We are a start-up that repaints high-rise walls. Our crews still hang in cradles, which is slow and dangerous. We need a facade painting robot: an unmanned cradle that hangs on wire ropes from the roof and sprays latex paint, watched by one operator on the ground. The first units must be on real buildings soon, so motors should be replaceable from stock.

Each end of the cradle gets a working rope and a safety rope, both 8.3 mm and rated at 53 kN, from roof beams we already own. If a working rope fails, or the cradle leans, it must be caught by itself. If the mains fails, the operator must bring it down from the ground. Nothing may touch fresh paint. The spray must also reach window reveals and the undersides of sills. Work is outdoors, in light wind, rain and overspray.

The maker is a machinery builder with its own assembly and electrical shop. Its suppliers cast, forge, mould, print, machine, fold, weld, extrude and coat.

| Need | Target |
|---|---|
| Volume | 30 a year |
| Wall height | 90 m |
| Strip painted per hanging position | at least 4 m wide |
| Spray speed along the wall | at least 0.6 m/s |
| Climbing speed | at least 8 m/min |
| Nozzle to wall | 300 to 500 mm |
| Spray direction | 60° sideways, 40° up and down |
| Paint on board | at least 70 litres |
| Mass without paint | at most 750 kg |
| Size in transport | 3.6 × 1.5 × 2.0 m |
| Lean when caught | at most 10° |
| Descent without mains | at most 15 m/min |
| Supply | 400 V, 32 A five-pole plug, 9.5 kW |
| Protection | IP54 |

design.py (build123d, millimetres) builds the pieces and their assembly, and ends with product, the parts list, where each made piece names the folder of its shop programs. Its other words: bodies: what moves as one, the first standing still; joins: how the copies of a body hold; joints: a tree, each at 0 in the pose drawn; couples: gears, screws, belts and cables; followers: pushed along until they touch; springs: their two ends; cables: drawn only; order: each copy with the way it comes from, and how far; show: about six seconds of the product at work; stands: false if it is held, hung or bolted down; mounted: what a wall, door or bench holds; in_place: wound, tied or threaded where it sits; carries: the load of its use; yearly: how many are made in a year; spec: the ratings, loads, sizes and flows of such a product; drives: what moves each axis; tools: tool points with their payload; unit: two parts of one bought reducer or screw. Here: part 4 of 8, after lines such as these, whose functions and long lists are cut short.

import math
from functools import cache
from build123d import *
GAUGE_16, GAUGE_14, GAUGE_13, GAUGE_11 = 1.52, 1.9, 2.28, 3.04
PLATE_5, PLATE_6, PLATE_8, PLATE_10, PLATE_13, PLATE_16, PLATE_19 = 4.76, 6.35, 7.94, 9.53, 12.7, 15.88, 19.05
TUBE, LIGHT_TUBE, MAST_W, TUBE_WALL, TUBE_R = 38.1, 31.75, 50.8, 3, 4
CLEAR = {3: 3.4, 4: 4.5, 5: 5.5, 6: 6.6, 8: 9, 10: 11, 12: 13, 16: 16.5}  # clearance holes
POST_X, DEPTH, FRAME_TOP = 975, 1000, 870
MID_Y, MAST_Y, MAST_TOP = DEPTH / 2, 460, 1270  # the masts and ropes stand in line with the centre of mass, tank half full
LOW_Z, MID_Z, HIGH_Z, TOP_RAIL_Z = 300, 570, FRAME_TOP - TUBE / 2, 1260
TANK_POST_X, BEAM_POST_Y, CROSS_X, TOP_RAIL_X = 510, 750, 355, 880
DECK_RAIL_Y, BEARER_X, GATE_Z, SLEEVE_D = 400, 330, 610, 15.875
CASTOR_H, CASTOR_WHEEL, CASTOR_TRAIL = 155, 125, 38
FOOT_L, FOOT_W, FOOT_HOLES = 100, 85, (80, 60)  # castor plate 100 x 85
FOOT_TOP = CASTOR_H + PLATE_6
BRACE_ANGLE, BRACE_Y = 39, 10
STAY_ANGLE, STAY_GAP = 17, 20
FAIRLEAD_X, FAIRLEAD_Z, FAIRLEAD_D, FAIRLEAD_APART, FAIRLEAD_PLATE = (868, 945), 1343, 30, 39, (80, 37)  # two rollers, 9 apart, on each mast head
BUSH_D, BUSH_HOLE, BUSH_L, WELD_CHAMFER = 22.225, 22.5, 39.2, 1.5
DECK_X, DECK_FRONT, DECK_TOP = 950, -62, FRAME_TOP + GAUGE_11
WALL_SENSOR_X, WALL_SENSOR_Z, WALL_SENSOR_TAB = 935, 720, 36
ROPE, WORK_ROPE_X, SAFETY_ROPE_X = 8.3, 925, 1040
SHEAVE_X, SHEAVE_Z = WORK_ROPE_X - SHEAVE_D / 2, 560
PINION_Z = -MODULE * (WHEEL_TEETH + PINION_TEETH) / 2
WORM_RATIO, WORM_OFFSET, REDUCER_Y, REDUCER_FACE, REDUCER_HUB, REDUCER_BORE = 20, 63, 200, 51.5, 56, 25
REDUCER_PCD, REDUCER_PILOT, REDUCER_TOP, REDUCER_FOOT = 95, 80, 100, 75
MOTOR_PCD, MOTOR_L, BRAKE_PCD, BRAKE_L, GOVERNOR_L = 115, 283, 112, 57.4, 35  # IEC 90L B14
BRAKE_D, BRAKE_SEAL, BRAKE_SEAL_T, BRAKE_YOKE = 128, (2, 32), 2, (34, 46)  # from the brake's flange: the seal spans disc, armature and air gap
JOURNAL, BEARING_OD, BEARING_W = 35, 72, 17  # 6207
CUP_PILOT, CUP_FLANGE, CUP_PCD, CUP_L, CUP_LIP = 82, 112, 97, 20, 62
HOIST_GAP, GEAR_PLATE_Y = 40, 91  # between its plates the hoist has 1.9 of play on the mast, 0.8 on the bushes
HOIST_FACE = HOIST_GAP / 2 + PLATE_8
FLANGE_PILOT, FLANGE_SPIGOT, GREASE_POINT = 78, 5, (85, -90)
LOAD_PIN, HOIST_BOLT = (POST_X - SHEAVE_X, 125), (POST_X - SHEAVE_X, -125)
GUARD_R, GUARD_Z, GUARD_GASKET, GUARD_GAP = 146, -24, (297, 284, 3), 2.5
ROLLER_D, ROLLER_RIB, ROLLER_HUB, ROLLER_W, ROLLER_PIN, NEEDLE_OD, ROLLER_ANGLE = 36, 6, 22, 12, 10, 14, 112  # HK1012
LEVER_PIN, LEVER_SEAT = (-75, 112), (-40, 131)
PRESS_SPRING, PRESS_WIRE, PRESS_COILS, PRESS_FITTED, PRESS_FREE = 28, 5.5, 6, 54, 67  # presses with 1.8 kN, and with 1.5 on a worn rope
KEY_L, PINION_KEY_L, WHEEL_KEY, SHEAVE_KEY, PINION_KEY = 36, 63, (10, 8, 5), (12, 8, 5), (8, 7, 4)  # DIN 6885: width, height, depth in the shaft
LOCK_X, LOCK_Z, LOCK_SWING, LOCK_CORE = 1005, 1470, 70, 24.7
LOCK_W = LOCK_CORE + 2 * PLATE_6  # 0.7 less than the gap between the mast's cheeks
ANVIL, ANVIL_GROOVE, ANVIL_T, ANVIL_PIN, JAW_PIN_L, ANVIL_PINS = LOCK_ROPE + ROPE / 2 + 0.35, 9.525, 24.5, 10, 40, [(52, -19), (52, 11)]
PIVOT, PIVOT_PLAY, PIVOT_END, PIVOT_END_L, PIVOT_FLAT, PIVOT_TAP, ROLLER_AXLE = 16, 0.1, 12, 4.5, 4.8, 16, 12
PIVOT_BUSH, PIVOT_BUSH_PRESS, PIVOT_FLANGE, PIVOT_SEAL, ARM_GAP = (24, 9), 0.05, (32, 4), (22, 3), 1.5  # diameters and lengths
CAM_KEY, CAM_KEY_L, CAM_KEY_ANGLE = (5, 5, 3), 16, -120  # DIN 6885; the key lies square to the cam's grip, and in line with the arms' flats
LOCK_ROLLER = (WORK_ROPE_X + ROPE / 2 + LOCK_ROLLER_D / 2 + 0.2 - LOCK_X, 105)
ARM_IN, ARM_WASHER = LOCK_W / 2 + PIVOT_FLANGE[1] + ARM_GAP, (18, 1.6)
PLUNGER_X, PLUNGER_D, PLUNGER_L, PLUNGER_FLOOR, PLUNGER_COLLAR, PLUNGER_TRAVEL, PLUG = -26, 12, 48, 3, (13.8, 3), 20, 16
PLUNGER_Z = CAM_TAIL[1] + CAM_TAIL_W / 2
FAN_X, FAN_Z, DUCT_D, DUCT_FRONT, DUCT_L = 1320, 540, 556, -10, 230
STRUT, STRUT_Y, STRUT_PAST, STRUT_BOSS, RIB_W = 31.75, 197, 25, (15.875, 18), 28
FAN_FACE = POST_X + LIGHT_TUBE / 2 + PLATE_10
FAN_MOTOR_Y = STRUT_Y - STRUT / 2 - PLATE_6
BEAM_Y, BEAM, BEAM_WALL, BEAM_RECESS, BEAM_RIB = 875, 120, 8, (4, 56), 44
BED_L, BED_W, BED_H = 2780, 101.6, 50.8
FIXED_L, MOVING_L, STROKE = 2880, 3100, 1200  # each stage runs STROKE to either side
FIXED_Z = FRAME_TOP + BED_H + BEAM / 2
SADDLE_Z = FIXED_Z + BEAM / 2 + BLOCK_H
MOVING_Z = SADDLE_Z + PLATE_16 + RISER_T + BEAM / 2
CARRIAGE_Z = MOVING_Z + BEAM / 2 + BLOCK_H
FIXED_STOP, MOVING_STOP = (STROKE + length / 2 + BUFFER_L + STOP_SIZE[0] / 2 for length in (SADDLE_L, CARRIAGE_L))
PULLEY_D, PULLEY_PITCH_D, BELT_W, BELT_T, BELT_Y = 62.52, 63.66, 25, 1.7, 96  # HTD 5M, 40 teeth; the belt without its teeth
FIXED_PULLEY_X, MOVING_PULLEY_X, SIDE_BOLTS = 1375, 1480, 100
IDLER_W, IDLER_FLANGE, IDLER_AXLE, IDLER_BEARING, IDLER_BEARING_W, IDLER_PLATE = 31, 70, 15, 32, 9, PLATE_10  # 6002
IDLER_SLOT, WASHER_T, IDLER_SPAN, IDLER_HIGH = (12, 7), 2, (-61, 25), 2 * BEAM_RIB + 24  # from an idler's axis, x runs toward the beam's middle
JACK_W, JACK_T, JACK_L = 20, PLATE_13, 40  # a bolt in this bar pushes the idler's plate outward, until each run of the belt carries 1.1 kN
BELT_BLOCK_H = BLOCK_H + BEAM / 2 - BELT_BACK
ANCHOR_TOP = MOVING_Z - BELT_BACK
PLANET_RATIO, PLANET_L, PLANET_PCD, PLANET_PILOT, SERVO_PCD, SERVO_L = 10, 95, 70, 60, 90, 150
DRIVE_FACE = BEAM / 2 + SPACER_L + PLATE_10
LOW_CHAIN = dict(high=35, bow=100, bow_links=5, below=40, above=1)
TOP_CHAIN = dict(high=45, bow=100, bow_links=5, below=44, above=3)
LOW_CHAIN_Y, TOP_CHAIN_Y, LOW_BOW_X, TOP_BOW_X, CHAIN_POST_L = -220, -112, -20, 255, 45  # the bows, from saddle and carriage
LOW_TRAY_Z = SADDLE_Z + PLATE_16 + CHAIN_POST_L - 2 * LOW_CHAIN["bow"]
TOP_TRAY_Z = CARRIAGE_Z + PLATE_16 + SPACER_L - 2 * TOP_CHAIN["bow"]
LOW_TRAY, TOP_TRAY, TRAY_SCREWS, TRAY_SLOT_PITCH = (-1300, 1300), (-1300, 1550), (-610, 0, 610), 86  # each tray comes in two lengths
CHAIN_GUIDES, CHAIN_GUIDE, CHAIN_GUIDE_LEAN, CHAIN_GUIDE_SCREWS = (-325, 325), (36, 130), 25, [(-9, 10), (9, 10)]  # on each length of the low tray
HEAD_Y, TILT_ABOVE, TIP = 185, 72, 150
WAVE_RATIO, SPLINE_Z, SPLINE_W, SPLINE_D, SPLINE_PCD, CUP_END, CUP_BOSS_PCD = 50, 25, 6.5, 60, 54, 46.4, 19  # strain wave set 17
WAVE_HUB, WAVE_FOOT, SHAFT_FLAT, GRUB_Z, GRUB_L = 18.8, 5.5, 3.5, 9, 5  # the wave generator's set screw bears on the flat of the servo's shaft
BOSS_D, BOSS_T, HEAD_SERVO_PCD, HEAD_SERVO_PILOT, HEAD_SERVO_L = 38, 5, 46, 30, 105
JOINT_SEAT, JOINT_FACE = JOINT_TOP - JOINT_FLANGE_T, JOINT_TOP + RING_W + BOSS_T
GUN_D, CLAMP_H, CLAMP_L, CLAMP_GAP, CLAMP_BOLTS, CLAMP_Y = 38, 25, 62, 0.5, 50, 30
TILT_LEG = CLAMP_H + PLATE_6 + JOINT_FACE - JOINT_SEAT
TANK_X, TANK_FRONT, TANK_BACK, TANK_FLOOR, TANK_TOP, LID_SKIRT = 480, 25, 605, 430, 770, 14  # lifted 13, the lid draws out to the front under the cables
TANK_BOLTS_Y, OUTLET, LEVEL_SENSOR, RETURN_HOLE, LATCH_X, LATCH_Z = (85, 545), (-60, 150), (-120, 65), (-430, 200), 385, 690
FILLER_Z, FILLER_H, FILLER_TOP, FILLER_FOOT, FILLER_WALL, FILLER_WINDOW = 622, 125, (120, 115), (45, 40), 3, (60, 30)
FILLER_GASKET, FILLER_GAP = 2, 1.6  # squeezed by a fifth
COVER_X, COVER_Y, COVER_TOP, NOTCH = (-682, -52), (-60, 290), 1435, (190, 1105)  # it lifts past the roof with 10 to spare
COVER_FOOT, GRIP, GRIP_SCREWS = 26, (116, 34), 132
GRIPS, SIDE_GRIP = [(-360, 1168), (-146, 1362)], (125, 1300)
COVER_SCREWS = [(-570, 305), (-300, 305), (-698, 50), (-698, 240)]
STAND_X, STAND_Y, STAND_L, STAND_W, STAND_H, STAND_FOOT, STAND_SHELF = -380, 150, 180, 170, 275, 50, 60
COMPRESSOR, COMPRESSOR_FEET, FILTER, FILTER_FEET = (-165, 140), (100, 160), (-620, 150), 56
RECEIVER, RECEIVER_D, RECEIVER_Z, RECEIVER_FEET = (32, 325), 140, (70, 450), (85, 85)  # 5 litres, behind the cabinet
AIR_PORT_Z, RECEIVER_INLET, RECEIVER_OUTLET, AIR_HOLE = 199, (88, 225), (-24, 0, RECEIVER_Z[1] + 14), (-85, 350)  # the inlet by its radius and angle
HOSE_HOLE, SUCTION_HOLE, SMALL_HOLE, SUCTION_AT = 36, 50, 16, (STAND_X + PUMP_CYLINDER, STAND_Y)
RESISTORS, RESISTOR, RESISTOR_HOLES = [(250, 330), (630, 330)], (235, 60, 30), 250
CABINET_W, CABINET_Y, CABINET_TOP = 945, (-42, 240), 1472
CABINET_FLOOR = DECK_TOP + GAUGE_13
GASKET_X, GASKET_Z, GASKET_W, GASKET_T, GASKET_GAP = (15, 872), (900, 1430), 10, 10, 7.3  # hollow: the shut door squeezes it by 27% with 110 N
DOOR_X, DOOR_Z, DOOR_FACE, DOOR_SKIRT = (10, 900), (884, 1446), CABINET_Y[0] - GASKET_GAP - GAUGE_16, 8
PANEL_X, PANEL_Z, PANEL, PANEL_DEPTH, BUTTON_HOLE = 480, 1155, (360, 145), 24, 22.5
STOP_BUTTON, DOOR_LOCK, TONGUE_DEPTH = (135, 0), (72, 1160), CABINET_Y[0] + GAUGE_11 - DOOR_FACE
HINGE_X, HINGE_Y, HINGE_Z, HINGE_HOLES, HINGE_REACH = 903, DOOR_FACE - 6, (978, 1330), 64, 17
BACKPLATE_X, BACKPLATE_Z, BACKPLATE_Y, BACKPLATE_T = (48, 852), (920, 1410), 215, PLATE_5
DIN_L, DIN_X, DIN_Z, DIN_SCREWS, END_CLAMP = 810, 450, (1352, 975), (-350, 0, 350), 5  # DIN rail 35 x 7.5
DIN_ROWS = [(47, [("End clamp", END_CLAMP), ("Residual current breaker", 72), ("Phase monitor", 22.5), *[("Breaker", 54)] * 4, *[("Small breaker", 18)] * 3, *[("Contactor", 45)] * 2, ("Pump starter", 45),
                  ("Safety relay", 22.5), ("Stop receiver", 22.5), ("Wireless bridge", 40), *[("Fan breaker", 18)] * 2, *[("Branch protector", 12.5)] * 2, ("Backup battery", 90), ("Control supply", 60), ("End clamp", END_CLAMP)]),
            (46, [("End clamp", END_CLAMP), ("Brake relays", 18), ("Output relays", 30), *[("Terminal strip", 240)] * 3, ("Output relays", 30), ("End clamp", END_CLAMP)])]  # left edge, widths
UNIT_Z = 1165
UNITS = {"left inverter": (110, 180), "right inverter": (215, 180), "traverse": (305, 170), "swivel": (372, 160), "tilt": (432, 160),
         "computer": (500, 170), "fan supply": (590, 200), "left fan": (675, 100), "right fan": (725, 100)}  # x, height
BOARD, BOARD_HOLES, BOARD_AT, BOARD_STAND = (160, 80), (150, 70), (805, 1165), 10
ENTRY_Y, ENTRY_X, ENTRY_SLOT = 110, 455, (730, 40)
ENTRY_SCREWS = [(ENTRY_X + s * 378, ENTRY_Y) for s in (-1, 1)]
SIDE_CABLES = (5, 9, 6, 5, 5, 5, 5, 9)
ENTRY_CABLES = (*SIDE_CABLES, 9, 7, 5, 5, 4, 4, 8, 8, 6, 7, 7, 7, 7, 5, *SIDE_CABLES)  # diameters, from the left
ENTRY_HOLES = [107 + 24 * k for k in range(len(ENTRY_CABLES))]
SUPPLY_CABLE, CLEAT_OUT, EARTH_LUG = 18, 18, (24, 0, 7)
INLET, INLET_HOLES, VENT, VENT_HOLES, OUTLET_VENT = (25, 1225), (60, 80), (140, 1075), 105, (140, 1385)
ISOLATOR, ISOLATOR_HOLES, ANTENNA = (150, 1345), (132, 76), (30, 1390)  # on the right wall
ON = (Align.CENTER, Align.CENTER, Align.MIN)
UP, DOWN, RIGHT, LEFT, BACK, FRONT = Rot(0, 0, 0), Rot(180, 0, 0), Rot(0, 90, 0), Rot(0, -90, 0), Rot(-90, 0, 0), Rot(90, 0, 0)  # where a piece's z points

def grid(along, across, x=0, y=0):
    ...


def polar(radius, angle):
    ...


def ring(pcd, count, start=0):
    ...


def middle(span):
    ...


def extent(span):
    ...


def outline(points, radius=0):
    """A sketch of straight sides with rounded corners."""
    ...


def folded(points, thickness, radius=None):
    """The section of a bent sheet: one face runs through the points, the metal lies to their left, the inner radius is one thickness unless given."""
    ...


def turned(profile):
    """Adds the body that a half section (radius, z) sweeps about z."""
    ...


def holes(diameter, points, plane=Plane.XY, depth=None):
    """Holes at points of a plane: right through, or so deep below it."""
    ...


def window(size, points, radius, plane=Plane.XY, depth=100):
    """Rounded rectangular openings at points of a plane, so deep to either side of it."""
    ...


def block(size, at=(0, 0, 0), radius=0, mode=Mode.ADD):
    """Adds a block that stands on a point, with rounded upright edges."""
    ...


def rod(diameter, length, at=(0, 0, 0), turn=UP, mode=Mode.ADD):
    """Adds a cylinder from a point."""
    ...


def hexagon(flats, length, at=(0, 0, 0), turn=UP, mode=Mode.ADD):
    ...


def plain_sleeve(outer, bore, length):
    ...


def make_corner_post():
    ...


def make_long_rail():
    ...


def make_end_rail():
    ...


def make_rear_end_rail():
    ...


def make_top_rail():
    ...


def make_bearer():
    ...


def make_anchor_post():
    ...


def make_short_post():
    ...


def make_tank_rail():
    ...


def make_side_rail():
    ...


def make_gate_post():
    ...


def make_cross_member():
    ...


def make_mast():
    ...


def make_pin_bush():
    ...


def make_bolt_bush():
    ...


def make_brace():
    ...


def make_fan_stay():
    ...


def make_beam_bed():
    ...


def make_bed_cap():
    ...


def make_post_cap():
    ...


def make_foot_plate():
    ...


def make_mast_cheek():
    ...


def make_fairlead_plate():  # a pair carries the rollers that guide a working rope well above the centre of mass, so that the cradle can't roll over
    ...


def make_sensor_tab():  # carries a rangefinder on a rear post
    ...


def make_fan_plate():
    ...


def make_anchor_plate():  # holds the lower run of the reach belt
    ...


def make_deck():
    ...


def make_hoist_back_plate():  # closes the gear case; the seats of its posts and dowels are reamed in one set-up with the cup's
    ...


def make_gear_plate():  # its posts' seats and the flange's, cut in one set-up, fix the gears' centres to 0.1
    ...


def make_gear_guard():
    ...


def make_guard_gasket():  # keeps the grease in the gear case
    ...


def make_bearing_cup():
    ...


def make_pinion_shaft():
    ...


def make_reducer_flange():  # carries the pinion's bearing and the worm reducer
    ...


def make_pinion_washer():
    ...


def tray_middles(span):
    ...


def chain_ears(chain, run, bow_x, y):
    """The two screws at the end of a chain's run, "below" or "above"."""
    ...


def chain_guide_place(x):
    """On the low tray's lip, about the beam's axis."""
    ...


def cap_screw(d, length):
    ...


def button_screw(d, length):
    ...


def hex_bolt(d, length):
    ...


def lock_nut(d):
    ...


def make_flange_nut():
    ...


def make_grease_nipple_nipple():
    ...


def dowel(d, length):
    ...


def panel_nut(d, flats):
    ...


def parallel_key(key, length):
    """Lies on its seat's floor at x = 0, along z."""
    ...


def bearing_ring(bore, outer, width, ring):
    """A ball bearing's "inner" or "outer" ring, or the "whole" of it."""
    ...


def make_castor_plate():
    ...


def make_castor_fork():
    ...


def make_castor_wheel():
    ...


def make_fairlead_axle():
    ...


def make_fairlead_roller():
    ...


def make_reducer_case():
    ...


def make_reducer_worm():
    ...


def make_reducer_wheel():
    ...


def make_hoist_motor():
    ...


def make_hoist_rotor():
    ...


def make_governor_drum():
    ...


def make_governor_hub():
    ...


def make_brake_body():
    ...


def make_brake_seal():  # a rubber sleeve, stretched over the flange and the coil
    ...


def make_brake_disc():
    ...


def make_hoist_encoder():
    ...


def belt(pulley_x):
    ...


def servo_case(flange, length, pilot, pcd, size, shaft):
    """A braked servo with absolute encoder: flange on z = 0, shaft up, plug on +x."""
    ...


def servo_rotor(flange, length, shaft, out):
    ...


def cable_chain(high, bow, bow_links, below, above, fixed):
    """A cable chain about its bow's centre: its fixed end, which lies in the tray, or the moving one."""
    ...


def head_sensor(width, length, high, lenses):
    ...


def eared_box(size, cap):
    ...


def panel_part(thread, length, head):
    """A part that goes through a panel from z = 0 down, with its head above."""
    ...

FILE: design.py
def make_paint_filter():
    with BuildPart() as piece:
        block((40, 76, 14), radius=5)
        turned([(0, 14), (19, 14), (19, 60), (25, 66), (25, 150), (19, 160), (0, 160)])
        hexagon(24, 12, (0, 0, 160))
        rod(22, 36, (0, 0, 40), LEFT)  # pressure sensor
        rod(24, 70, (0, 0, 40), BACK)  # priming valve, behind the cover's hand hole
        block((14, 8, 50), (0, 74, 28), 3)
        hexagon(17, 34, (0, 0, 40), FRONT)
        holes(6, [(0, s * FILTER_FEET / 2) for s in (-1, 1)], Plane(DOWN), 12)
    return piece.part


def make_compressor():
    with BuildPart() as compressor:
        revolve(outline([(0, -125), (54, -125), (65, -114), (65, 114), (54, 125), (0, 125)]).moved(Pos(0, 0, 84)), Axis((0, 0, 84), (0, 1, 0)))
        block((130, 190, 8), (0, 0, 14), 8)
        for y in (-75, 75):  # cylinders with their heads
            rod(70, 60, (0, y, 130))
            block((84, 84, 22), (0, y, 188), 8)
        rod(16, 100, (0, -50, AIR_PORT_Z), BACK)
        for x, y in grid(*COMPRESSOR_FEET):
            rod(24, 14, (x, y, 0))
        holes(6, grid(*COMPRESSOR_FEET), Plane(DOWN), 12)
    return compressor.part


def make_air_receiver():
    (low, high), (reach, angle), outlet_z = RECEIVER_Z, RECEIVER_INLET, RECEIVER_OUTLET[2]
    with BuildPart() as receiver:
        rod(RECEIVER_D, high - low, (0, 0, low))
        fillet(edges().filter_by(GeomType.CIRCLE), 0.3 * RECEIVER_D)  # dished ends
        for x, y in grid(*RECEIVER_FEET):
            rod(16, low + 45, (x, y, 0))
        rod(14, reach, (0, 0, AIR_PORT_Z), Rot(0, 0, angle) * RIGHT)  # inlet
        block((26, 26, 28), (0, 0, high), 3)  # manifold with outlet, gauge and safety valve
        rod(12, -RECEIVER_OUTLET[0], (0, 0, outlet_z), LEFT)
        rod(10, 24, (0, 0, outlet_z), BACK)
        rod(40, 22, (0, 24, outlet_z + 8), BACK)
        hexagon(14, 30, (0, 0, high + 28))
        hexagon(17, 36, (0, 0, low), DOWN)  # drain cock, which points to the rear
        rod(14, 70, (0, 0, low - 28), BACK)
        block((8, 26, 12), (0, 56, low - 24), 3)
        holes(6, grid(*RECEIVER_FEET), Plane(DOWN), 12)
    return receiver.part


def make_grip():
    with BuildPart() as grip:
        block((GRIP_SCREWS + 14, GRIP[1] + 18, 2), radius=6)
        block((GRIP[0] - 1, GRIP[1] - 1, 18), (0, 0, -18), 5)
        block((GRIP[0] - 6, GRIP[1] - 6, 20), (0, 0, -16), 4, Mode.SUBTRACT)
        holes(CLEAR[4], [(s * GRIP_SCREWS / 2, 0) for s in (-1, 1)])
    return grip.part


# ---- Bought: cabinet
def make_door_gasket():  # its hollow is left out
    size = (extent(GASKET_X), extent(GASKET_Z))
    with BuildPart() as gasket:
        block((*size, GASKET_T), radius=16)
        window([side - 2 * GASKET_W for side in size], [(0, 0)], 16 - GASKET_W)
    return gasket.part


def make_isolator():  # z points out of the wall, x down
    with BuildPart() as isolator:
        block((ISOLATOR_HOLES[0] + 18, ISOLATOR_HOLES[1] + 18, 6), radius=6)
        rod(40, 14, (0, 0, -14))
        block((110, 86, 56), (0, 0, 6), 8)
        rod(60, 8, (0, 0, 62))
        block((58, 12, 14), (0, 0, 70), 4)  # handle, for three padlocks
        holes(CLEAR[5], grid(*ISOLATOR_HOLES), Plane.XY.offset(6), 6)
    return isolator.part


def make_antenna():
    with BuildPart() as antenna:
        panel_part(16, 14, [(25, 0), (25, 10), (19, 16), (0, 16)])
    return antenna.part


def make_hinge_block():
    with BuildPart() as hinge:
        block((26, CABINET_Y[0] - DOOR_FACE + 4, 100), (HINGE_REACH + 2, (CABINET_Y[0] + DOOR_FACE - 4) / 2 - HINGE_Y, -50), 2)
        for z in (-50, 25):
            rod(11, 25, (0, 0, z))
            block((8, 4, 25), (4, 4, z))
        rod(5, 100, (0, 0, -50))
        holes(CLEAR[5], [(HINGE_REACH, s * HINGE_HOLES / 2) for s in (-1, 1)], Plane.XZ)
    return hinge.part


def make_hinge_leaf():
    with BuildPart() as hinge:
        block((23, 4, 100), (-17.7, DOOR_FACE - 2 - HINGE_Y, -50))
        block((8, 4, 49.6), (-4, DOOR_FACE - 2 - HINGE_Y, -24.8))
        rod(11, 49.6, (0, 0, -24.8))
        holes(5.1, [(0, 0)])
        holes(CLEAR[5], [(-HINGE_REACH - 3, s * HINGE_HOLES / 2) for s in (-1, 1)], Plane.XZ)
    return hinge.part


def make_lock_barrel():
    with BuildPart() as barrel:
        panel_part(16, TONGUE_DEPTH - 0.1, [(11, 0), (10, 3), (0, 3)])
        holes(9.1, [(0, 0)])
        holes(13.1, [(0, 0)], Plane.XY.offset(3), 2)
    return barrel.part


def make_lock_spindle():
    with BuildPart() as spindle:
        turned([(0, -TONGUE_DEPTH), (4.5, -TONGUE_DEPTH), (4.5, 1.1), (6.5, 1.1), (6.5, 3), (0, 3)])
        block((6.3, 6.3, 2.8), (0, 0, -TONGUE_DEPTH - 2.8))
        block((7, 2, 3), (0, 0, 1.5), mode=Mode.SUBTRACT)
        holes(5, [(0, 0)], Plane(Pos(0, 0, -TONGUE_DEPTH - 2.8) * DOWN), 10)
    return spindle.part


def make_lock_tongue():
    with BuildPart() as tongue:
        extrude(Plane.YZ.offset(9) * folded([(-14, 4), (-6, 0), (6, 0), (14, 4)], 3), 54, dir=(-1, 0, 0))  # its edges are ramps, which draw the door onto its gasket
        block((6.4, 6.4, 3), mode=Mode.SUBTRACT)
    return tongue.part


def make_push_button():
    with BuildPart() as button:
        panel_part(22, 42, [(14.5, 0), (14.5, 8), (12, 10), (11, 10), (11, 12), (0, 12)])
    return button.part


def make_stop_button():
    with BuildPart() as button:
        panel_part(22, 42, [(30, 0), (30, 1), (14.5, 1), (14.5, 12), (10, 12), (10, 20), (20, 20), (20, 28), (14, 33), (0, 34)])
    return button.part


def make_anemometer_stem():
    with BuildPart() as stem:
        panel_part(16, 14, [(24, 0), (24, 6), (14, 12), (14, 40), (19, 46), (19, 96), (12, 104), (0, 104)])
        holes(5.1, [(0, 0)], Plane.XY.offset(104), 30)
        holes(9, [(0, 0)], Plane.XY.offset(78), 4.4)
    return stem.part


def make_anemometer_cups():
    with BuildPart() as cups:
        turned([(0, 74), (4, 74), (4, 77.8), (2.5, 77.8), (2.5, 104.3), (13, 104.3), (13, 120), (0, 126)])
        for angle in (0, 120, 240):
            with Locations(Rot(0, 0, angle) * Pos(0, 0, 116)):
                Cylinder(2.5, 48, rotation=(0, 90, 0), align=ON)
                with Locations(Pos(64, -4, 0) * BACK):
                    Sphere(21, arc_size1=0, align=ON)
                    Sphere(19, mode=Mode.SUBTRACT)
    return cups.part


def make_signal_lamp():
    with BuildPart() as lamp:
        panel_part(16, 14, [(20, 0), (20, 6), (8, 10), (8, 92), (19, 100), (19, 128), (18, 129), (19, 130), (19, 166), (14, 172), (0, 172)])
    return lamp.part


def make_power_inlet():
    """IEC 60309, 32 A, five pins: z points out of the wall, x down."""
    with BuildPart() as inlet:
        block((76, 96, 6), radius=6)
        rod(48, 14, (0, 0, -14))
        block((66, 46, 56), (0, 0, 6), 12)
        rod(64, 60, (-10, 0, 46), RIGHT)
        rod(57.2, 36, (14.2, 0, 46), RIGHT, Mode.SUBTRACT)
        holes(CLEAR[5], grid(*INLET_HOLES), Plane.XY.offset(6), 6)
    return inlet.part


def make_power_plug():
    with BuildPart() as plug:
        turned([(0, -35.8), (28.6, -35.8), (28.6, 0), (34, 0), (34, 22), (28, 26), (24, 70), (15, 80), (15, 94), (0, 94)])
    return plug.part


def vent_unit(depth, fan):
    with BuildPart() as unit:
        block((120, 120, depth), radius=6)
        holes(100, [(0, 0)])
        for angle in (0, 60, 120):
            with Locations(Pos(0, 0, depth - 3) * Rot(0, 0, angle)):
                Box(104, 4, 3, align=ON)
        if fan:
            rod(40, depth - 6, (0, 0, 6))
            with Locations((0, 0, depth / 2)), PolarLocations(32, 7):
                Box(30, 22, 1.5, rotation=(35, 0, 0))
        holes(4, grid(VENT_HOLES, VENT_HOLES), Plane(DOWN), 10)
    return unit.part


def grommet(hole, sheet):
    """It stands in a sheet whose top is at z = 0."""
    r = hole / 2
    with BuildPart() as piece:
        turned([(r - 3, -sheet - 2), (r + 0.2, -sheet - 2), (r + 0.8, -sheet), (r, -sheet), (r, 0), (r + 3, 0), (r + 3, 1.5), (r + 2, 2.5), (r - 3, 2.5)])
    return piece.part


def make_strut_plug():
    bore = STRUT - 2 * TUBE_WALL
    with BuildPart() as plug:
        block((STRUT, STRUT, 3), radius=TUBE_R)
        block((bore, bore, 10), (0, 0, -10), TUBE_R - TUBE_WALL)
        holes(SIDE_CABLES[-1], [(0, 0)])
    return plug.part


def make_cable_cleat():
    with BuildPart() as cleat:
        block((2 * CLEAT_OUT, 48, 30), (CLEAT_OUT, 0, -15), 2)
        for side in (-1, 1):
            hexagon(10, 4, (2 * CLEAT_OUT, side * 16.5, 0), RIGHT)
        holes(SUPPLY_CABLE, [(CLEAT_OUT, 0)])
    return cleat.part


@cache
def make_earth_stud():
    reach, _, high = EARTH_LUG
    with BuildPart() as stud:
        rod(9, 1)
        rod(6, 16)
        for z in (1, high + 1):
            hexagon(10, 5, (0, 0, z))
        block((20, 11, 2), (4, 0, high - 1), 4)
        rod(7, reach - 12, (12, 0, high), RIGHT)
    return stud.part


def make_brake_resistor():
    with BuildPart() as resistor:
        block((RESISTOR_HOLES + 15, 40, 2), radius=3)
        block(RESISTOR)
        for k in range(-3, 4):
            block((RESISTOR[0], 4, 3), (0, 8 * k, RESISTOR[2] - 3), mode=Mode.SUBTRACT)
        holes(CLEAR[5], [(s * RESISTOR_HOLES / 2, 0) for s in (-1, 1)])
    return resistor.part


def make_entry_plate():
    with BuildPart() as plate:
        block((ENTRY_SLOT[0] + 44, ENTRY_SLOT[1] + 16, 6), radius=6)
        for x, diameter in zip(ENTRY_HOLES, ENTRY_CABLES):  # each grommet grips its cable
            rod(18, 12, (x - ENTRY_X, 0, 0), DOWN)
            holes(diameter, [(x - ENTRY_X, 0)])
        holes(CLEAR[4], [(x - ENTRY_X, 0) for x, _ in ENTRY_SCREWS])
    return plate.part


def make_din_rail():
    side = [(13.5, 0), (13.5, 6.5), (17.5, 6.5), (17.5, 7.5), (12.5, 7.5), (12.5, 1)]
    with BuildPart() as rail:
        extrude(Plane.YZ * outline(side + [(-y, z) for y, z in side[::-1]]), DIN_L / 2, both=True)
        holes(CLEAR[4], [(x, 0) for x in DIN_SCREWS])
    return rail.part


def make_end_clamp():  # keeps a row from sliding along its rail
    side = [(17.6, 7.5), (17.6, 6.5), (16.9, 6.5), (16.9, 4), (22, 4), (22, 35)]
    with BuildPart() as clamp:
        extrude(Plane.YZ * outline(side + [(-y, z) for y, z in side[::-1]]), END_CLAMP / 2 - 0.1, both=True)
    return clamp.part


@cache
def din_device(width, high, depth, poles):
    """Switchgear that clips on a DIN rail: origin on the backplate, z toward the door."""
    h, step = high / 2, depth - 16
    side = [(17.6, 7.5), (17.6, 6.5), (16.9, 6.5), (16.9, 4), (h, 4), (h, step), (22, step), (22, depth)]
    with BuildPart() as device:
        extrude(Plane.YZ * outline(side + [(-y, z) for y, z in side[::-1]]), width / 2 - 0.1, both=True)
        places = [((k + 0.5) / poles - 0.5) * width for k in range(poles)]
        holes(min(6, 0.6 * width / poles), [(x, s * (h + 22) / 2) for x in places for s in (-1, 1)], Plane.XY.offset(step), 4)  # terminal screws
        block((0.8 * width, 8, 5), (0, 4, depth))  # toggle or marker
    return device.part


@cache
def panel_unit(width, high, depth):
    """A drive or supply that hangs on the backplate by two lugs: z toward the door."""
    with BuildPart() as unit:
        block((18, high + 28, 2), radius=3)
        block((width, high, depth), radius=3)
        block((0.6 * width, 0.14 * high, 2), (0, 0.32 * high, depth - 1), mode=Mode.SUBTRACT)  # display
        block((0.7 * width, 14, 8), (0, -0.36 * high, depth))  # terminals
        with Locations(*[(0, k * 7, depth) for k in range(-2, 3)]):  # vents
            Box(0.7 * width, 3, 4, mode=Mode.SUBTRACT)
        holes(CLEAR[4], [(0, s * (high / 2 + 7)) for s in (-1, 1)])
    return unit.part


def make_standoff():
    with BuildPart() as standoff:
        hexagon(5.5, BOARD_STAND)
        rod(3, 6, (0, 0, -6))
        holes(3, [(0, 0)], Plane.XY.offset(BOARD_STAND), 7)
    return standoff.part


# ---- Bought: the sizes of shared shapes
def make_sheave_bearing_outer():
    return bearing_ring(JOURNAL, BEARING_OD, BEARING_W, "outer")


def make_sheave_bearing_inner():
    return bearing_ring(JOURNAL, BEARING_OD, BEARING_W, "inner")


def make_pinion_key():
    return parallel_key(PINION_KEY, PINION_KEY_L)


def make_sheave_key():
    return parallel_key(SHEAVE_KEY, KEY_L)


def make_wheel_key():
    return parallel_key(WHEEL_KEY, KEY_L)


def make_cam_key():
    return parallel_key(CAM_KEY, CAM_KEY_L)


def make_pivot_seal():  # its lip is left out
    return plain_sleeve(PIVOT_SEAL[0], PIVOT - PIVOT_PLAY, PIVOT_SEAL[1])


def make_shaft_washer():
    with BuildPart() as washer:
        rod(*ARM_WASHER)
        holes(6.4, [(0, 0)])
    return washer.part


def make_jaw_pin():
    return dowel(ANVIL_PIN, JAW_PIN_L)


def make_strut_grommet():
    return grommet(SMALL_HOLE, PLATE_10 + PLATE_13)


def make_deck_grommet():
    return grommet(HOSE_HOLE, GAUGE_11)


def make_suction_grommet():
    return grommet(SUCTION_HOLE, GAUGE_11)


def make_needle_bearing():
    return bearing_ring(ROLLER_PIN + 0.03, NEEDLE_OD, ROLLER_W, "whole")


def make_vent_fan():
    return vent_unit(38, True)


def make_vent_filter():
    return vent_unit(14, False)


def make_panel_nut():
    return panel_nut(16, 20)


def make_residual_current_breaker():
    return din_device(72, 85, 70, 4)


def make_phase_monitor():
    return din_device(22.5, 85, 70, 2)


def make_breaker():
    return din_device(54, 85, 70, 3)


def make_small_breaker():
    return din_device(18, 85, 70, 2)


def make_contactor():
    return din_device(45, 85, 92, 3)


def make_pump_starter():
    return din_device(45, 85, 92, 3)


def make_stop_receiver():
    return din_device(22.5, 85, 110, 2)


def make_fan_breaker():
    return din_device(18, 85, 70, 1)


def make_safety_relay():
    return din_device(22.5, 85, 110, 2)


def make_control_supply():
    return din_device(60, 85, 120, 4)


def make_backup_battery():
    return din_device(90, 85, 120, 4)


def make_wireless_bridge():
    return din_device(40, 85, 95, 2)


def make_terminal_strip():
    return din_device(240, 50, 44, 20)


def make_output_relays():
    return din_device(30, 50, 70, 4)


def make_brake_relays():
    return din_device(18, 50, 70, 2)


def make_branch_protector():
    return din_device(12.5, 85, 95, 2)


def make_inverter():
    return panel_unit(90, UNITS["left inverter"][1], 160)


def make_traverse_drive():
    return panel_unit(70, UNITS["traverse"][1], 160)


def make_head_drive():
    return panel_unit(50, UNITS["swivel"][1], 135)


def make_computer():
    return panel_unit(60, UNITS["computer"][1], 130)


def make_fan_supply():
    return panel_unit(100, UNITS["fan supply"][1], 160)


def make_fan_drive():
    return panel_unit(40, UNITS["left fan"][1], 70)


def make_button_nut():
    return panel_nut(22, 27)


def make_lid_grommet():
    return grommet(SMALL_HOLE, GAUGE_16)


def make_sensor_nut():
    return panel_nut(18, 24)


def make_junction_box():
    return eared_box((56, 46, 26), (50, 4))


def make_pilot_valve():
    return eared_box((50, 30, 26), (26, 20))


def make_head_servo():
    return servo_case(40, HEAD_SERVO_L, HEAD_SERVO_PILOT, HEAD_SERVO_PCD, 4, 8)


def make_head_rotor():
    with BuildPart() as rotor:
        add(servo_rotor(40, HEAD_SERVO_L, 8, SPLINE_Z))
        block((8, 2, SPLINE_Z), (0, SHAFT_FLAT + 1, WAVE_FOOT - 1), mode=Mode.SUBTRACT)
    return rotor.part


def make_camera():
    return head_sensor(29, 42, 29, [(14.5, 24, 26)])


def make_rangefinder():
    return head_sensor(20, 40, 32, [(9, 10, 1.5), (23, 12, 1.5)])


def make_washer():
    return plain_sleeve(15, 5.3, WASHER_T)


def make_reach_belt():
    return belt(MOVING_PULLEY_X)


def make_traverse_servo():
    return servo_case(80, SERVO_L, 70, SERVO_PCD, 5, 19)


def make_traverse_rotor():
    return servo_rotor(80, SERVO_L, 19, 35)


def make_traverse_belt():
    return belt(FIXED_PULLEY_X)


def make_low_chain_bow():
    return cable_chain(**LOW_CHAIN, fixed=False)


def make_low_chain():
    return cable_chain(**LOW_CHAIN, fixed=True)


def make_top_chain():
    return cable_chain(**TOP_CHAIN, fixed=True)


def make_top_chain_bow():
    return cable_chain(**TOP_CHAIN, fixed=False)


# ---- Places
def at(origin, points, z=0, turn=UP):
    """Copies at points (x, y) of a frame, z above it."""
    return [origin * Pos(x, y, z) * turn for x, y in points]


def both(places, flat=False):
    """The mirror images of the right side's places, then these. A piece is its own image about its xz plane, or about its xy plane if flat."""
    image = lambda v: Vector(-v.X, v.Y, v.Z)
    return [Plane(image(p.origin), image(p.x_dir), image(p.z_dir) * (-1 if flat else 1)).location for p in map(Plane, places)] + list(places)


def opposite(places):
    """The right side's places turned half round the middle between the masts, then these."""
    return [Pos(0, 2 * MAST_Y, 0) * Rot(0, 0, 180) * p for p in places] + list(places)


def put(piece, places):
    return [piece.moved(place) for place in places]


def across(apart):
    return [(0, -apart / 2), (0, apart / 2)]


def idler_seat(idler, turn):
    return idler * Pos(0, 0, BELT_Y - BEAM / 2) * turn * Pos(0, 0, IDLER_W / 2 - IDLER_BEARING_W)


def on_backplate(*units):
    return at(BACKPLATE, [(UNITS[unit][0], UNIT_Z) for unit in units])


def on_rail(row, name):
    """Switchgear stands side by side from the rail's left."""
    start, widths = DIN_ROWS[row]
    lefts = [start + sum(w for _, w in widths[:k]) for k in range(len(widths))]
    return at(BACKPLATE, [(left + w / 2, DIN_Z[row]) for left, (kind, w) in zip(lefts, widths) if kind == name])


WORLD = Pos(0, 0, 0)
CORNERS = grid(2 * POST_X, DEPTH, 0, MID_Y)
CASTOR_BOLTS = [p for corner in CORNERS for p in grid(*FOOT_HOLES, *corner)]

ROPES_X = (-SAFETY_ROPE_X, -WORK_ROPE_X, WORK_ROPE_X, SAFETY_ROPE_X)
HOIST = Pos(SHEAVE_X, MAST_Y, SHEAVE_Z) * FRONT  # x outward, y up, z away from the wall
SHAFT, PINION = Pos(SHEAVE_X, MAST_Y, SHEAVE_Z) * BACK, Pos(SHEAVE_X, MAST_Y, SHEAVE_Z + PINION_Z) * BACK
SHEAVE_SEATS, PINION_SEAT = [p * Pos(0, 0, HOIST_GAP / 2) for p in (SHAFT, HOIST)], PINION * Pos(0, 0, GEAR_PLATE_Y + PLATE_8)
REDUCER = Pos(SHEAVE_X, MAST_Y + REDUCER_Y, SHEAVE_Z + PINION_Z)
WORM = REDUCER * Pos(-WORM_OFFSET, 0, 0)
HOIST_MOTOR, GOVERNOR = WORM * Pos(0, 0, REDUCER_TOP), WORM * Pos(0, 0, -REDUCER_FOOT) * DOWN
BRAKE = GOVERNOR * Pos(0, 0, GOVERNOR_L)
FAIRLEAD, FAIRLEAD_AXLES = Pos(FAIRLEAD_X[0], MAST_Y, FAIRLEAD_Z) * Plane.YZ.location, [(s * FAIRLEAD_APART / 2, 0) for s in (-1, 1)]
LOCK = Pos(LOCK_X, MAST_Y, LOCK_Z) * FRONT
LOCK_FACES, LOCK_SHAFT = [LOCK * Pos(0, 0, s * LOCK_W / 2) * turn for s, turn in ((-1, DOWN), (1, UP))], LOCK * Rot(0, 0, CAM_KEY_ANGLE)
ARM_BOLTS = [LOCK * Pos(*p, s * (ARM_IN + PLATE_5 + under)) * turn for s, turn in ((-1, DOWN), (1, UP)) for p, under in (((0, 0), ARM_WASHER[1]), (LOCK_ROLLER, 0))]
PLUNGER = LOCK * Pos(PLUNGER_X, PLUNGER_Z) * BACK
WALL_SENSORS = at(WORLD, [(s * WALL_SENSOR_X, DEPTH) for s in (-1, 1)], WALL_SENSOR_Z)
DUCT, FAN = Pos(FAN_X, DUCT_FRONT, FAN_Z) * BACK, Pos(FAN_X, FAN_MOTOR_Y, FAN_Z) * FRONT
GUARDS = [DUCT * Pos(0, 0, DUCT_L), DUCT * DOWN]
FAN_MOUNTS = [Pos(-FAN_FACE, STRUT_Y, FAN_Z) * LEFT, Pos(FAN_FACE, STRUT_Y, FAN_Z) * RIGHT]
FIXED, MOVING = Pos(0, BEAM_Y, FIXED_Z), Pos(STROKE, BEAM_Y, MOVING_Z)
SADDLE, CARRIAGE = Pos(STROKE, BEAM_Y, SADDLE_Z), Pos(2 * STROKE, BEAM_Y, CARRIAGE_Z)
DRIVE = FIXED * Pos(FIXED_PULLEY_X, -DRIVE_FACE, 0) * BACK
PULLEY = DRIVE * Pos(0, 0, DRIVE_FACE - BELT_Y) * DOWN
IDLERS = [FIXED * Pos(-FIXED_PULLEY_X, -BEAM / 2, 0) * FRONT] + [MOVING * Pos(s * MOVING_PULLEY_X, BEAM / 2, 0) * BACK * Rot(0, 0, turn) for s, turn in ((-1, 0), (1, 180))]
JACKS = [IDLERS[k] * Pos(0, 0, JACK_T / 2) * RIGHT for k in (1, 2, 0)]
BEAM_TOPS = [p * Pos(0, 0, BEAM / 2) for p in (FIXED, MOVING)]
STOPS = [[top * Rot(0, 0, turn) * Pos(stop, 0, 0) for turn in (180, 0)] for top, stop in zip(BEAM_TOPS, (FIXED_STOP, MOVING_STOP))]
CAPS = [[p * Rot(0, 0, turn) * Pos(length / 2, 0, 0) * RIGHT for turn in (180, 0)] for p, length in ((FIXED, FIXED_L), (MOVING, MOVING_L))]
BELT_BLOCKS = [SADDLE * Pos(0, -BELT_Y, -BELT_BLOCK_H), CARRIAGE * Pos(0, BELT_Y, -BELT_BLOCK_H)]
JAWS = [p * Pos(0, 0, -BELT_T) * DOWN for p in BELT_BLOCKS] + [Pos(0, BEAM_Y + BELT_Y, ANCHOR_TOP + BELT_T)]
LOW_BOW = Pos(STROKE + LOW_BOW_X, BEAM_Y + LOW_CHAIN_Y, LOW_TRAY_Z + LOW_CHAIN["bow"] + LOW_CHAIN["high"] / 2)
CHAIN_GUIDE_PLACES = [FIXED * chain_guide_place(centre + x) for centre in tray_middles(LOW_TRAY) for x in CHAIN_GUIDES]
TOP_BOW = Pos(2 * STROKE + TOP_BOW_X, BEAM_Y + TOP_CHAIN_Y, TOP_TRAY_Z + TOP_CHAIN["bow"] + TOP_CHAIN["high"] / 2)
CHAIN_ENDS = [Pos(chain_ears(chain, "below", bow.position.X, 0)[0][0], bow.position.Y, z) for chain, bow, z in ((LOW_CHAIN, LOW_BOW, LOW_TRAY_Z), (TOP_CHAIN, TOP_BOW, TOP_TRAY_Z))]
GATE = Pos(TANK_POST_X, DEPTH + LIGHT_TUBE / 2, GATE_Z)
SWIVEL = CARRIAGE * Pos(0, HEAD_Y, PLATE_16 - JOINT_SEAT)
TILT = SWIVEL * Pos(TILT_LEG + JOINT_SEAT, 0, JOINT_FACE + PLATE_6 + TILT_ABOVE) * LEFT
GUN = TILT * Pos(0, 0, JOINT_FACE + PLATE_6 + CLAMP_H)
SENSORS = GUN * Pos(0, 0, CLAMP_H)
DECK, STAND = Pos(0, 0, DECK_TOP), Pos(STAND_X, STAND_Y, DECK_TOP)
FILLER, TANK_BOLTS = Pos(0, TANK_FRONT - FILLER_GAP, FILLER_Z), [(s * CROSS_X, y) for s in (-1, 1) for y in TANK_BOLTS_Y]
GRIP_PLACES = [Pos(x, COVER_Y[0], z) * FRONT for x, z in GRIPS] + [Pos(COVER_X[0] - GAUGE_16, *SIDE_GRIP) * LEFT * Rot(0, 0, 90)]
DOOR, FRONT_FRAME, BACKPLATE = (Pos(0, y, 0) * FRONT for y in (DOOR_FACE, CABINET_Y[0], BACKPLATE_Y))  # x and height as in the product
BUTTON_PANEL = Pos(PANEL_X, DOOR_FACE + GAUGE_16 + PANEL_DEPTH, PANEL_Z) * FRONT
HINGES = [Pos(HINGE_X, HINGE_Y, z) for z in HINGE_Z]
ROOF = Pos(0, 0, CABINET_TOP + GAUGE_16)
POWER_INLET, VENTS = Pos(CABINET_W, *INLET) * RIGHT, [Pos(CABINET_W - GAUGE_16, *VENT) * LEFT, Pos(GAUGE_16, *OUTLET_VENT) * RIGHT]
MAIN_SWITCH, AERIAL = (Pos(CABINET_W, *p) * RIGHT for p in (ISOLATOR, ANTENNA))
SPRING_SEAT = HOIST * Pos(LEVER_SEAT[0], LEVER_SEAT[1] + PRESS_FITTED) * BACK
CLEATS = [Pos(POST_X + TUBE / 2, 70, HIGH_Z), Pos(TANK_POST_X + LIGHT_TUBE / 2, 200, MID_Z)]
EARTH_STUDS = [Pos(700, 250, FRAME_TOP) * DOWN, Pos(600, 40, CABINET_FLOOR) * Rot(0, 0, 180), DOOR * Pos(740, 1000, -GAUGE_16) * DOWN]  # frame, cabinet, door

if __name__ == "__main__":
    assembly = Compound(children=[
        *put(make_corner_post(), at(WORLD, CORNERS, middle((FOOT_TOP, FRAME_TOP)))),  # Corner post
        *put(make_long_rail(), [Pos(0, y, z) * RIGHT for z in (LOW_Z, HIGH_Z) for y in (0, DEPTH)] + [Pos(0, DECK_RAIL_Y, HIGH_Z) * RIGHT]),  # Long rail
        *put(make_end_rail(), [Pos(s * POST_X, MAST_Y / 2, z) * BACK for z in (LOW_Z, HIGH_Z) for s in (-1, 1)]),  # End rail
        *put(make_rear_end_rail(), [Pos(s * POST_X, middle((MAST_Y, DEPTH)), z) * BACK for z in (LOW_Z, HIGH_Z) for s in (-1, 1)]),  # Rear end rail
        *put(make_mast(), both([Pos(POST_X, MAST_Y, middle((LOW_Z - TUBE / 2, MAST_TOP)))])),  # Mast
        *put(make_pin_bush(), both(at(HOIST, [LOAD_PIN], -BUSH_L / 2))),  # Pin bush
        *put(make_bolt_bush(), both(at(HOIST, [HOIST_BOLT], -BUSH_L / 2))),  # Bolt bush
        *put(make_foot_plate(), at(WORLD, CORNERS, CASTOR_H)),  # Foot plate
        *put(make_post_cap(), both([Pos(POST_X, DEPTH, FRAME_TOP)])),  # Post cap
        *put(make_cross_member(), at(WORLD, [(s * CROSS_X, MID_Y) for s in (-1, 1)], LOW_Z, BACK)),  # Cross member
        *put(make_short_post(), both(at(WORLD, [(TANK_POST_X, 0), (POST_X, BEAM_POST_Y)], middle((LOW_Z, HIGH_Z))))),  # Short post
        *put(make_gate_post(), at(WORLD, [(s * TANK_POST_X, DEPTH) for s in (-1, 1)], middle((LOW_Z, HIGH_Z)))),  # Gate post
        *put(make_tank_rail(), [Pos(0, 0, MID_Z) * RIGHT]),  # Tank rail
        *put(make_side_rail(), both([Pos(TANK_POST_X, MID_Y, MID_Z) * BACK])),  # Side rail
        *put(make_bearer(), both([Pos(BEARER_X, middle((DECK_RAIL_Y, DEPTH)), HIGH_Z) * BACK])),  # Bearer
        *put(make_fan_stay(), [Pos(x, 0, 0) * p for x in (-2 * POST_X, 0) for p in [Plane((POST_X, MAST_Y - TUBE / 2, FAN_Z + s * STAY_GAP), (0, *polar(1, s * (90 - STAY_ANGLE))), (0, *polar(1, 180 - s * STAY_ANGLE))).location for s in (-1, 1)]]),  # Fan stay
        *put(make_fan_plate(), [p * Pos(0, 0, -PLATE_10) for p in FAN_MOUNTS]),  # Fan plate
        *put(make_mast_cheek(), both([Pos(0, MAST_Y + s * (TUBE + PLATE_6) / 2, 0) * FRONT for s in (-1, 1)], flat=True)),  # Mast cheek
        *put(make_top_rail(), [Pos(0, MAST_Y, TOP_RAIL_Z) * RIGHT]),  # Top rail
        *put(make_brace(), [Plane((s * POST_X, BRACE_Y, FRAME_TOP), (0, *polar(1, 90 + BRACE_ANGLE)), (0, *polar(1, BRACE_ANGLE))).location for s in (-1, 1)]),  # Brace
        *put(make_beam_bed(), [Pos(0, BEAM_Y, FRAME_TOP + BED_H / 2) * RIGHT]),  # Beam bed
        *put(make_bed_cap(), both([Pos(BED_L / 2, BEAM_Y, FRAME_TOP + BED_H / 2) * RIGHT])),  # Bed cap
        *put(make_anchor_post(), [Pos(0, DEPTH, middle((FRAME_TOP, ANCHOR_TOP - PLATE_10)))]),  # Anchor post
        *put(make_anchor_plate(), [Pos(0, BEAM_Y + BELT_Y, ANCHOR_TOP - PLATE_10)]),  # Anchor plate
        *put(make_deck(), [Pos(0, 0, FRAME_TOP)]),  # Deck
        *put(make_flange_nut(), at(DECK, COVER_SCREWS, -GAUGE_11, DOWN)),  # Flange nut
        *put(make_earth_stud(), EARTH_STUDS[:1]),  # Earth stud
        *put(make_cable_cleat(), CLEATS),  # Cable cleat
        *put(make_sensor_tab(), both(WALL_SENSORS[1:])),  # Sensor tab
        *put(make_fairlead_plate(), opposite([FAIRLEAD * Pos(0, 0, z) for z in (-PLATE_6, extent(FAIRLEAD_X))])),  # Fairlead plate
        *put(make_fairlead_axle(), opposite(at(FAIRLEAD, FAIRLEAD_AXLES))),  # Fairlead axle
        *put(make_fairlead_roller(), opposite(at(FAIRLEAD, FAIRLEAD_AXLES))),  # Fairlead roller
        *put(button_screw(6, 16), opposite(at(FAIRLEAD, FAIRLEAD_AXLES, -PLATE_6, DOWN) + at(FAIRLEAD, FAIRLEAD_AXLES, extent(FAIRLEAD_X) + PLATE_6))),  # Button screw M6x16
        *put(make_castor_plate(), at(WORLD, CORNERS, CASTOR_H)),  # Castor plate
        *put(make_castor_fork(), at(WORLD, CORNERS, CASTOR_H, Rot(0, 0, 90))),  # Castor fork
        *put(make_castor_wheel(), at(Pos(0, -CASTOR_TRAIL, 0), CORNERS, CASTOR_WHEEL / 2, RIGHT)),  # Castor wheel
        *put(hex_bolt(8, 20), at(WORLD, CASTOR_BOLTS, CASTOR_H - 3, DOWN)),  # Bolt M8x20
        *put(lock_nut(8), at(WORLD, CASTOR_BOLTS, FOOT_TOP)),  # Nut M8
        *put(make_gear_plate(), both([HOIST * Pos(0, 0, -GEAR_PLATE_Y - PLATE_8 / 2)], flat=True)),  # Gear plate
        *put(make_gear_guard(), both([SHAFT * Pos(0, -GUARD_Z, GEAR_PLATE_Y) * DOWN])),  # Gear guard
        *put(make_grease_nipple_nipple(), both(at(HOIST, [GREASE_POINT], -GEAR_PLATE_Y - PLATE_8, DOWN))),  # Grease nipple
        *put(make_pinion_shaft(), both([PINION])),  # Pinion shaft
        *put(make_sheave_bearing_outer(), both([PINION_SEAT])),  # Sheave bearing outer
        *put(make_sheave_bearing_inner(), both([PINION_SEAT])),  # Sheave bearing inner
        *put(make_reducer_flange(), both([PINION_SEAT])),  # Reducer flange
        *put(make_pinion_key(), both([PINION * Pos(REDUCER_BORE / 2 - PINION_KEY[2], 0, REDUCER_Y)])),  # Pinion key
        *put(make_reducer_case(), both([REDUCER])),  # Reducer case
        *put(make_reducer_worm(), both([WORM])),  # Reducer worm
        *put(make_reducer_wheel(), both([REDUCER * BACK])),  # Reducer wheel
        *put(make_hoist_motor(), both([HOIST_MOTOR])),  # Hoist motor
        *put(make_hoist_rotor(), both([HOIST_MOTOR])),  # Hoist rotor
        *put(hex_bolt(8, 20), both(at(HOIST_MOTOR, ring(MOTOR_PCD, 4, 45), -10, DOWN))),  # Bolt M8x20
        *put(make_governor_drum(), both([GOVERNOR])),  # Governor drum
        *put(make_governor_hub(), both([GOVERNOR])),  # Governor hub
        *put(make_brake_body(), both([BRAKE])),  # Brake body
        *put(make_brake_disc(), both([BRAKE])),  # Brake disc
        *put(make_brake_seal(), both([BRAKE * Pos(0, 0, BRAKE_SEAL[0])])),  # Brake seal
        *put(cap_screw(6, 100), both(at(BRAKE, ring(BRAKE_PCD, 3), BRAKE_L))),  # Screw M6x100
        *put(make_hoist_encoder(), both([BRAKE * Pos(0, 0, BRAKE_L)])),  # Hoist encoder
        *put(cap_screw(4, 10), both(at(BRAKE, ring(64, 2, 90), BRAKE_L + 3))),  # Screw M4x10
        *put(cap_screw(8, 70), both(at(PINION, ring(REDUCER_PCD, 4), GEAR_PLATE_Y, DOWN))),  # Screw M8x70
        *put(make_pinion_washer(), both([PINION * Pos(0, 0, REDUCER_Y + REDUCER_HUB)])),  # Pinion washer
        *put(hex_bolt(8, 20), both([PINION * Pos(0, 0, REDUCER_Y + REDUCER_HUB + 5)])),  # Bolt M8x20
        *put(make_hoist_back_plate(), both([HOIST * Pos(0, 0, -(HOIST_GAP + PLATE_8) / 2)], flat=True)),  # Hoist back plate
        *put(make_guard_gasket(), both([SHAFT * Pos(0, -GUARD_Z, HOIST_FACE)])),  # Guard gasket
        *put(make_bearing_cup(), both([SHEAVE_SEATS[0]])),  # Bearing cup
        *put(cap_screw(6, 20), both(at(SHEAVE_SEATS[0], ring(CUP_PCD, 4, 45), CUP_L))),  # Screw M6x20
        *put(make_sheave_bearing_outer(), both([SHEAVE_SEATS[0]])),  # Sheave bearing outer
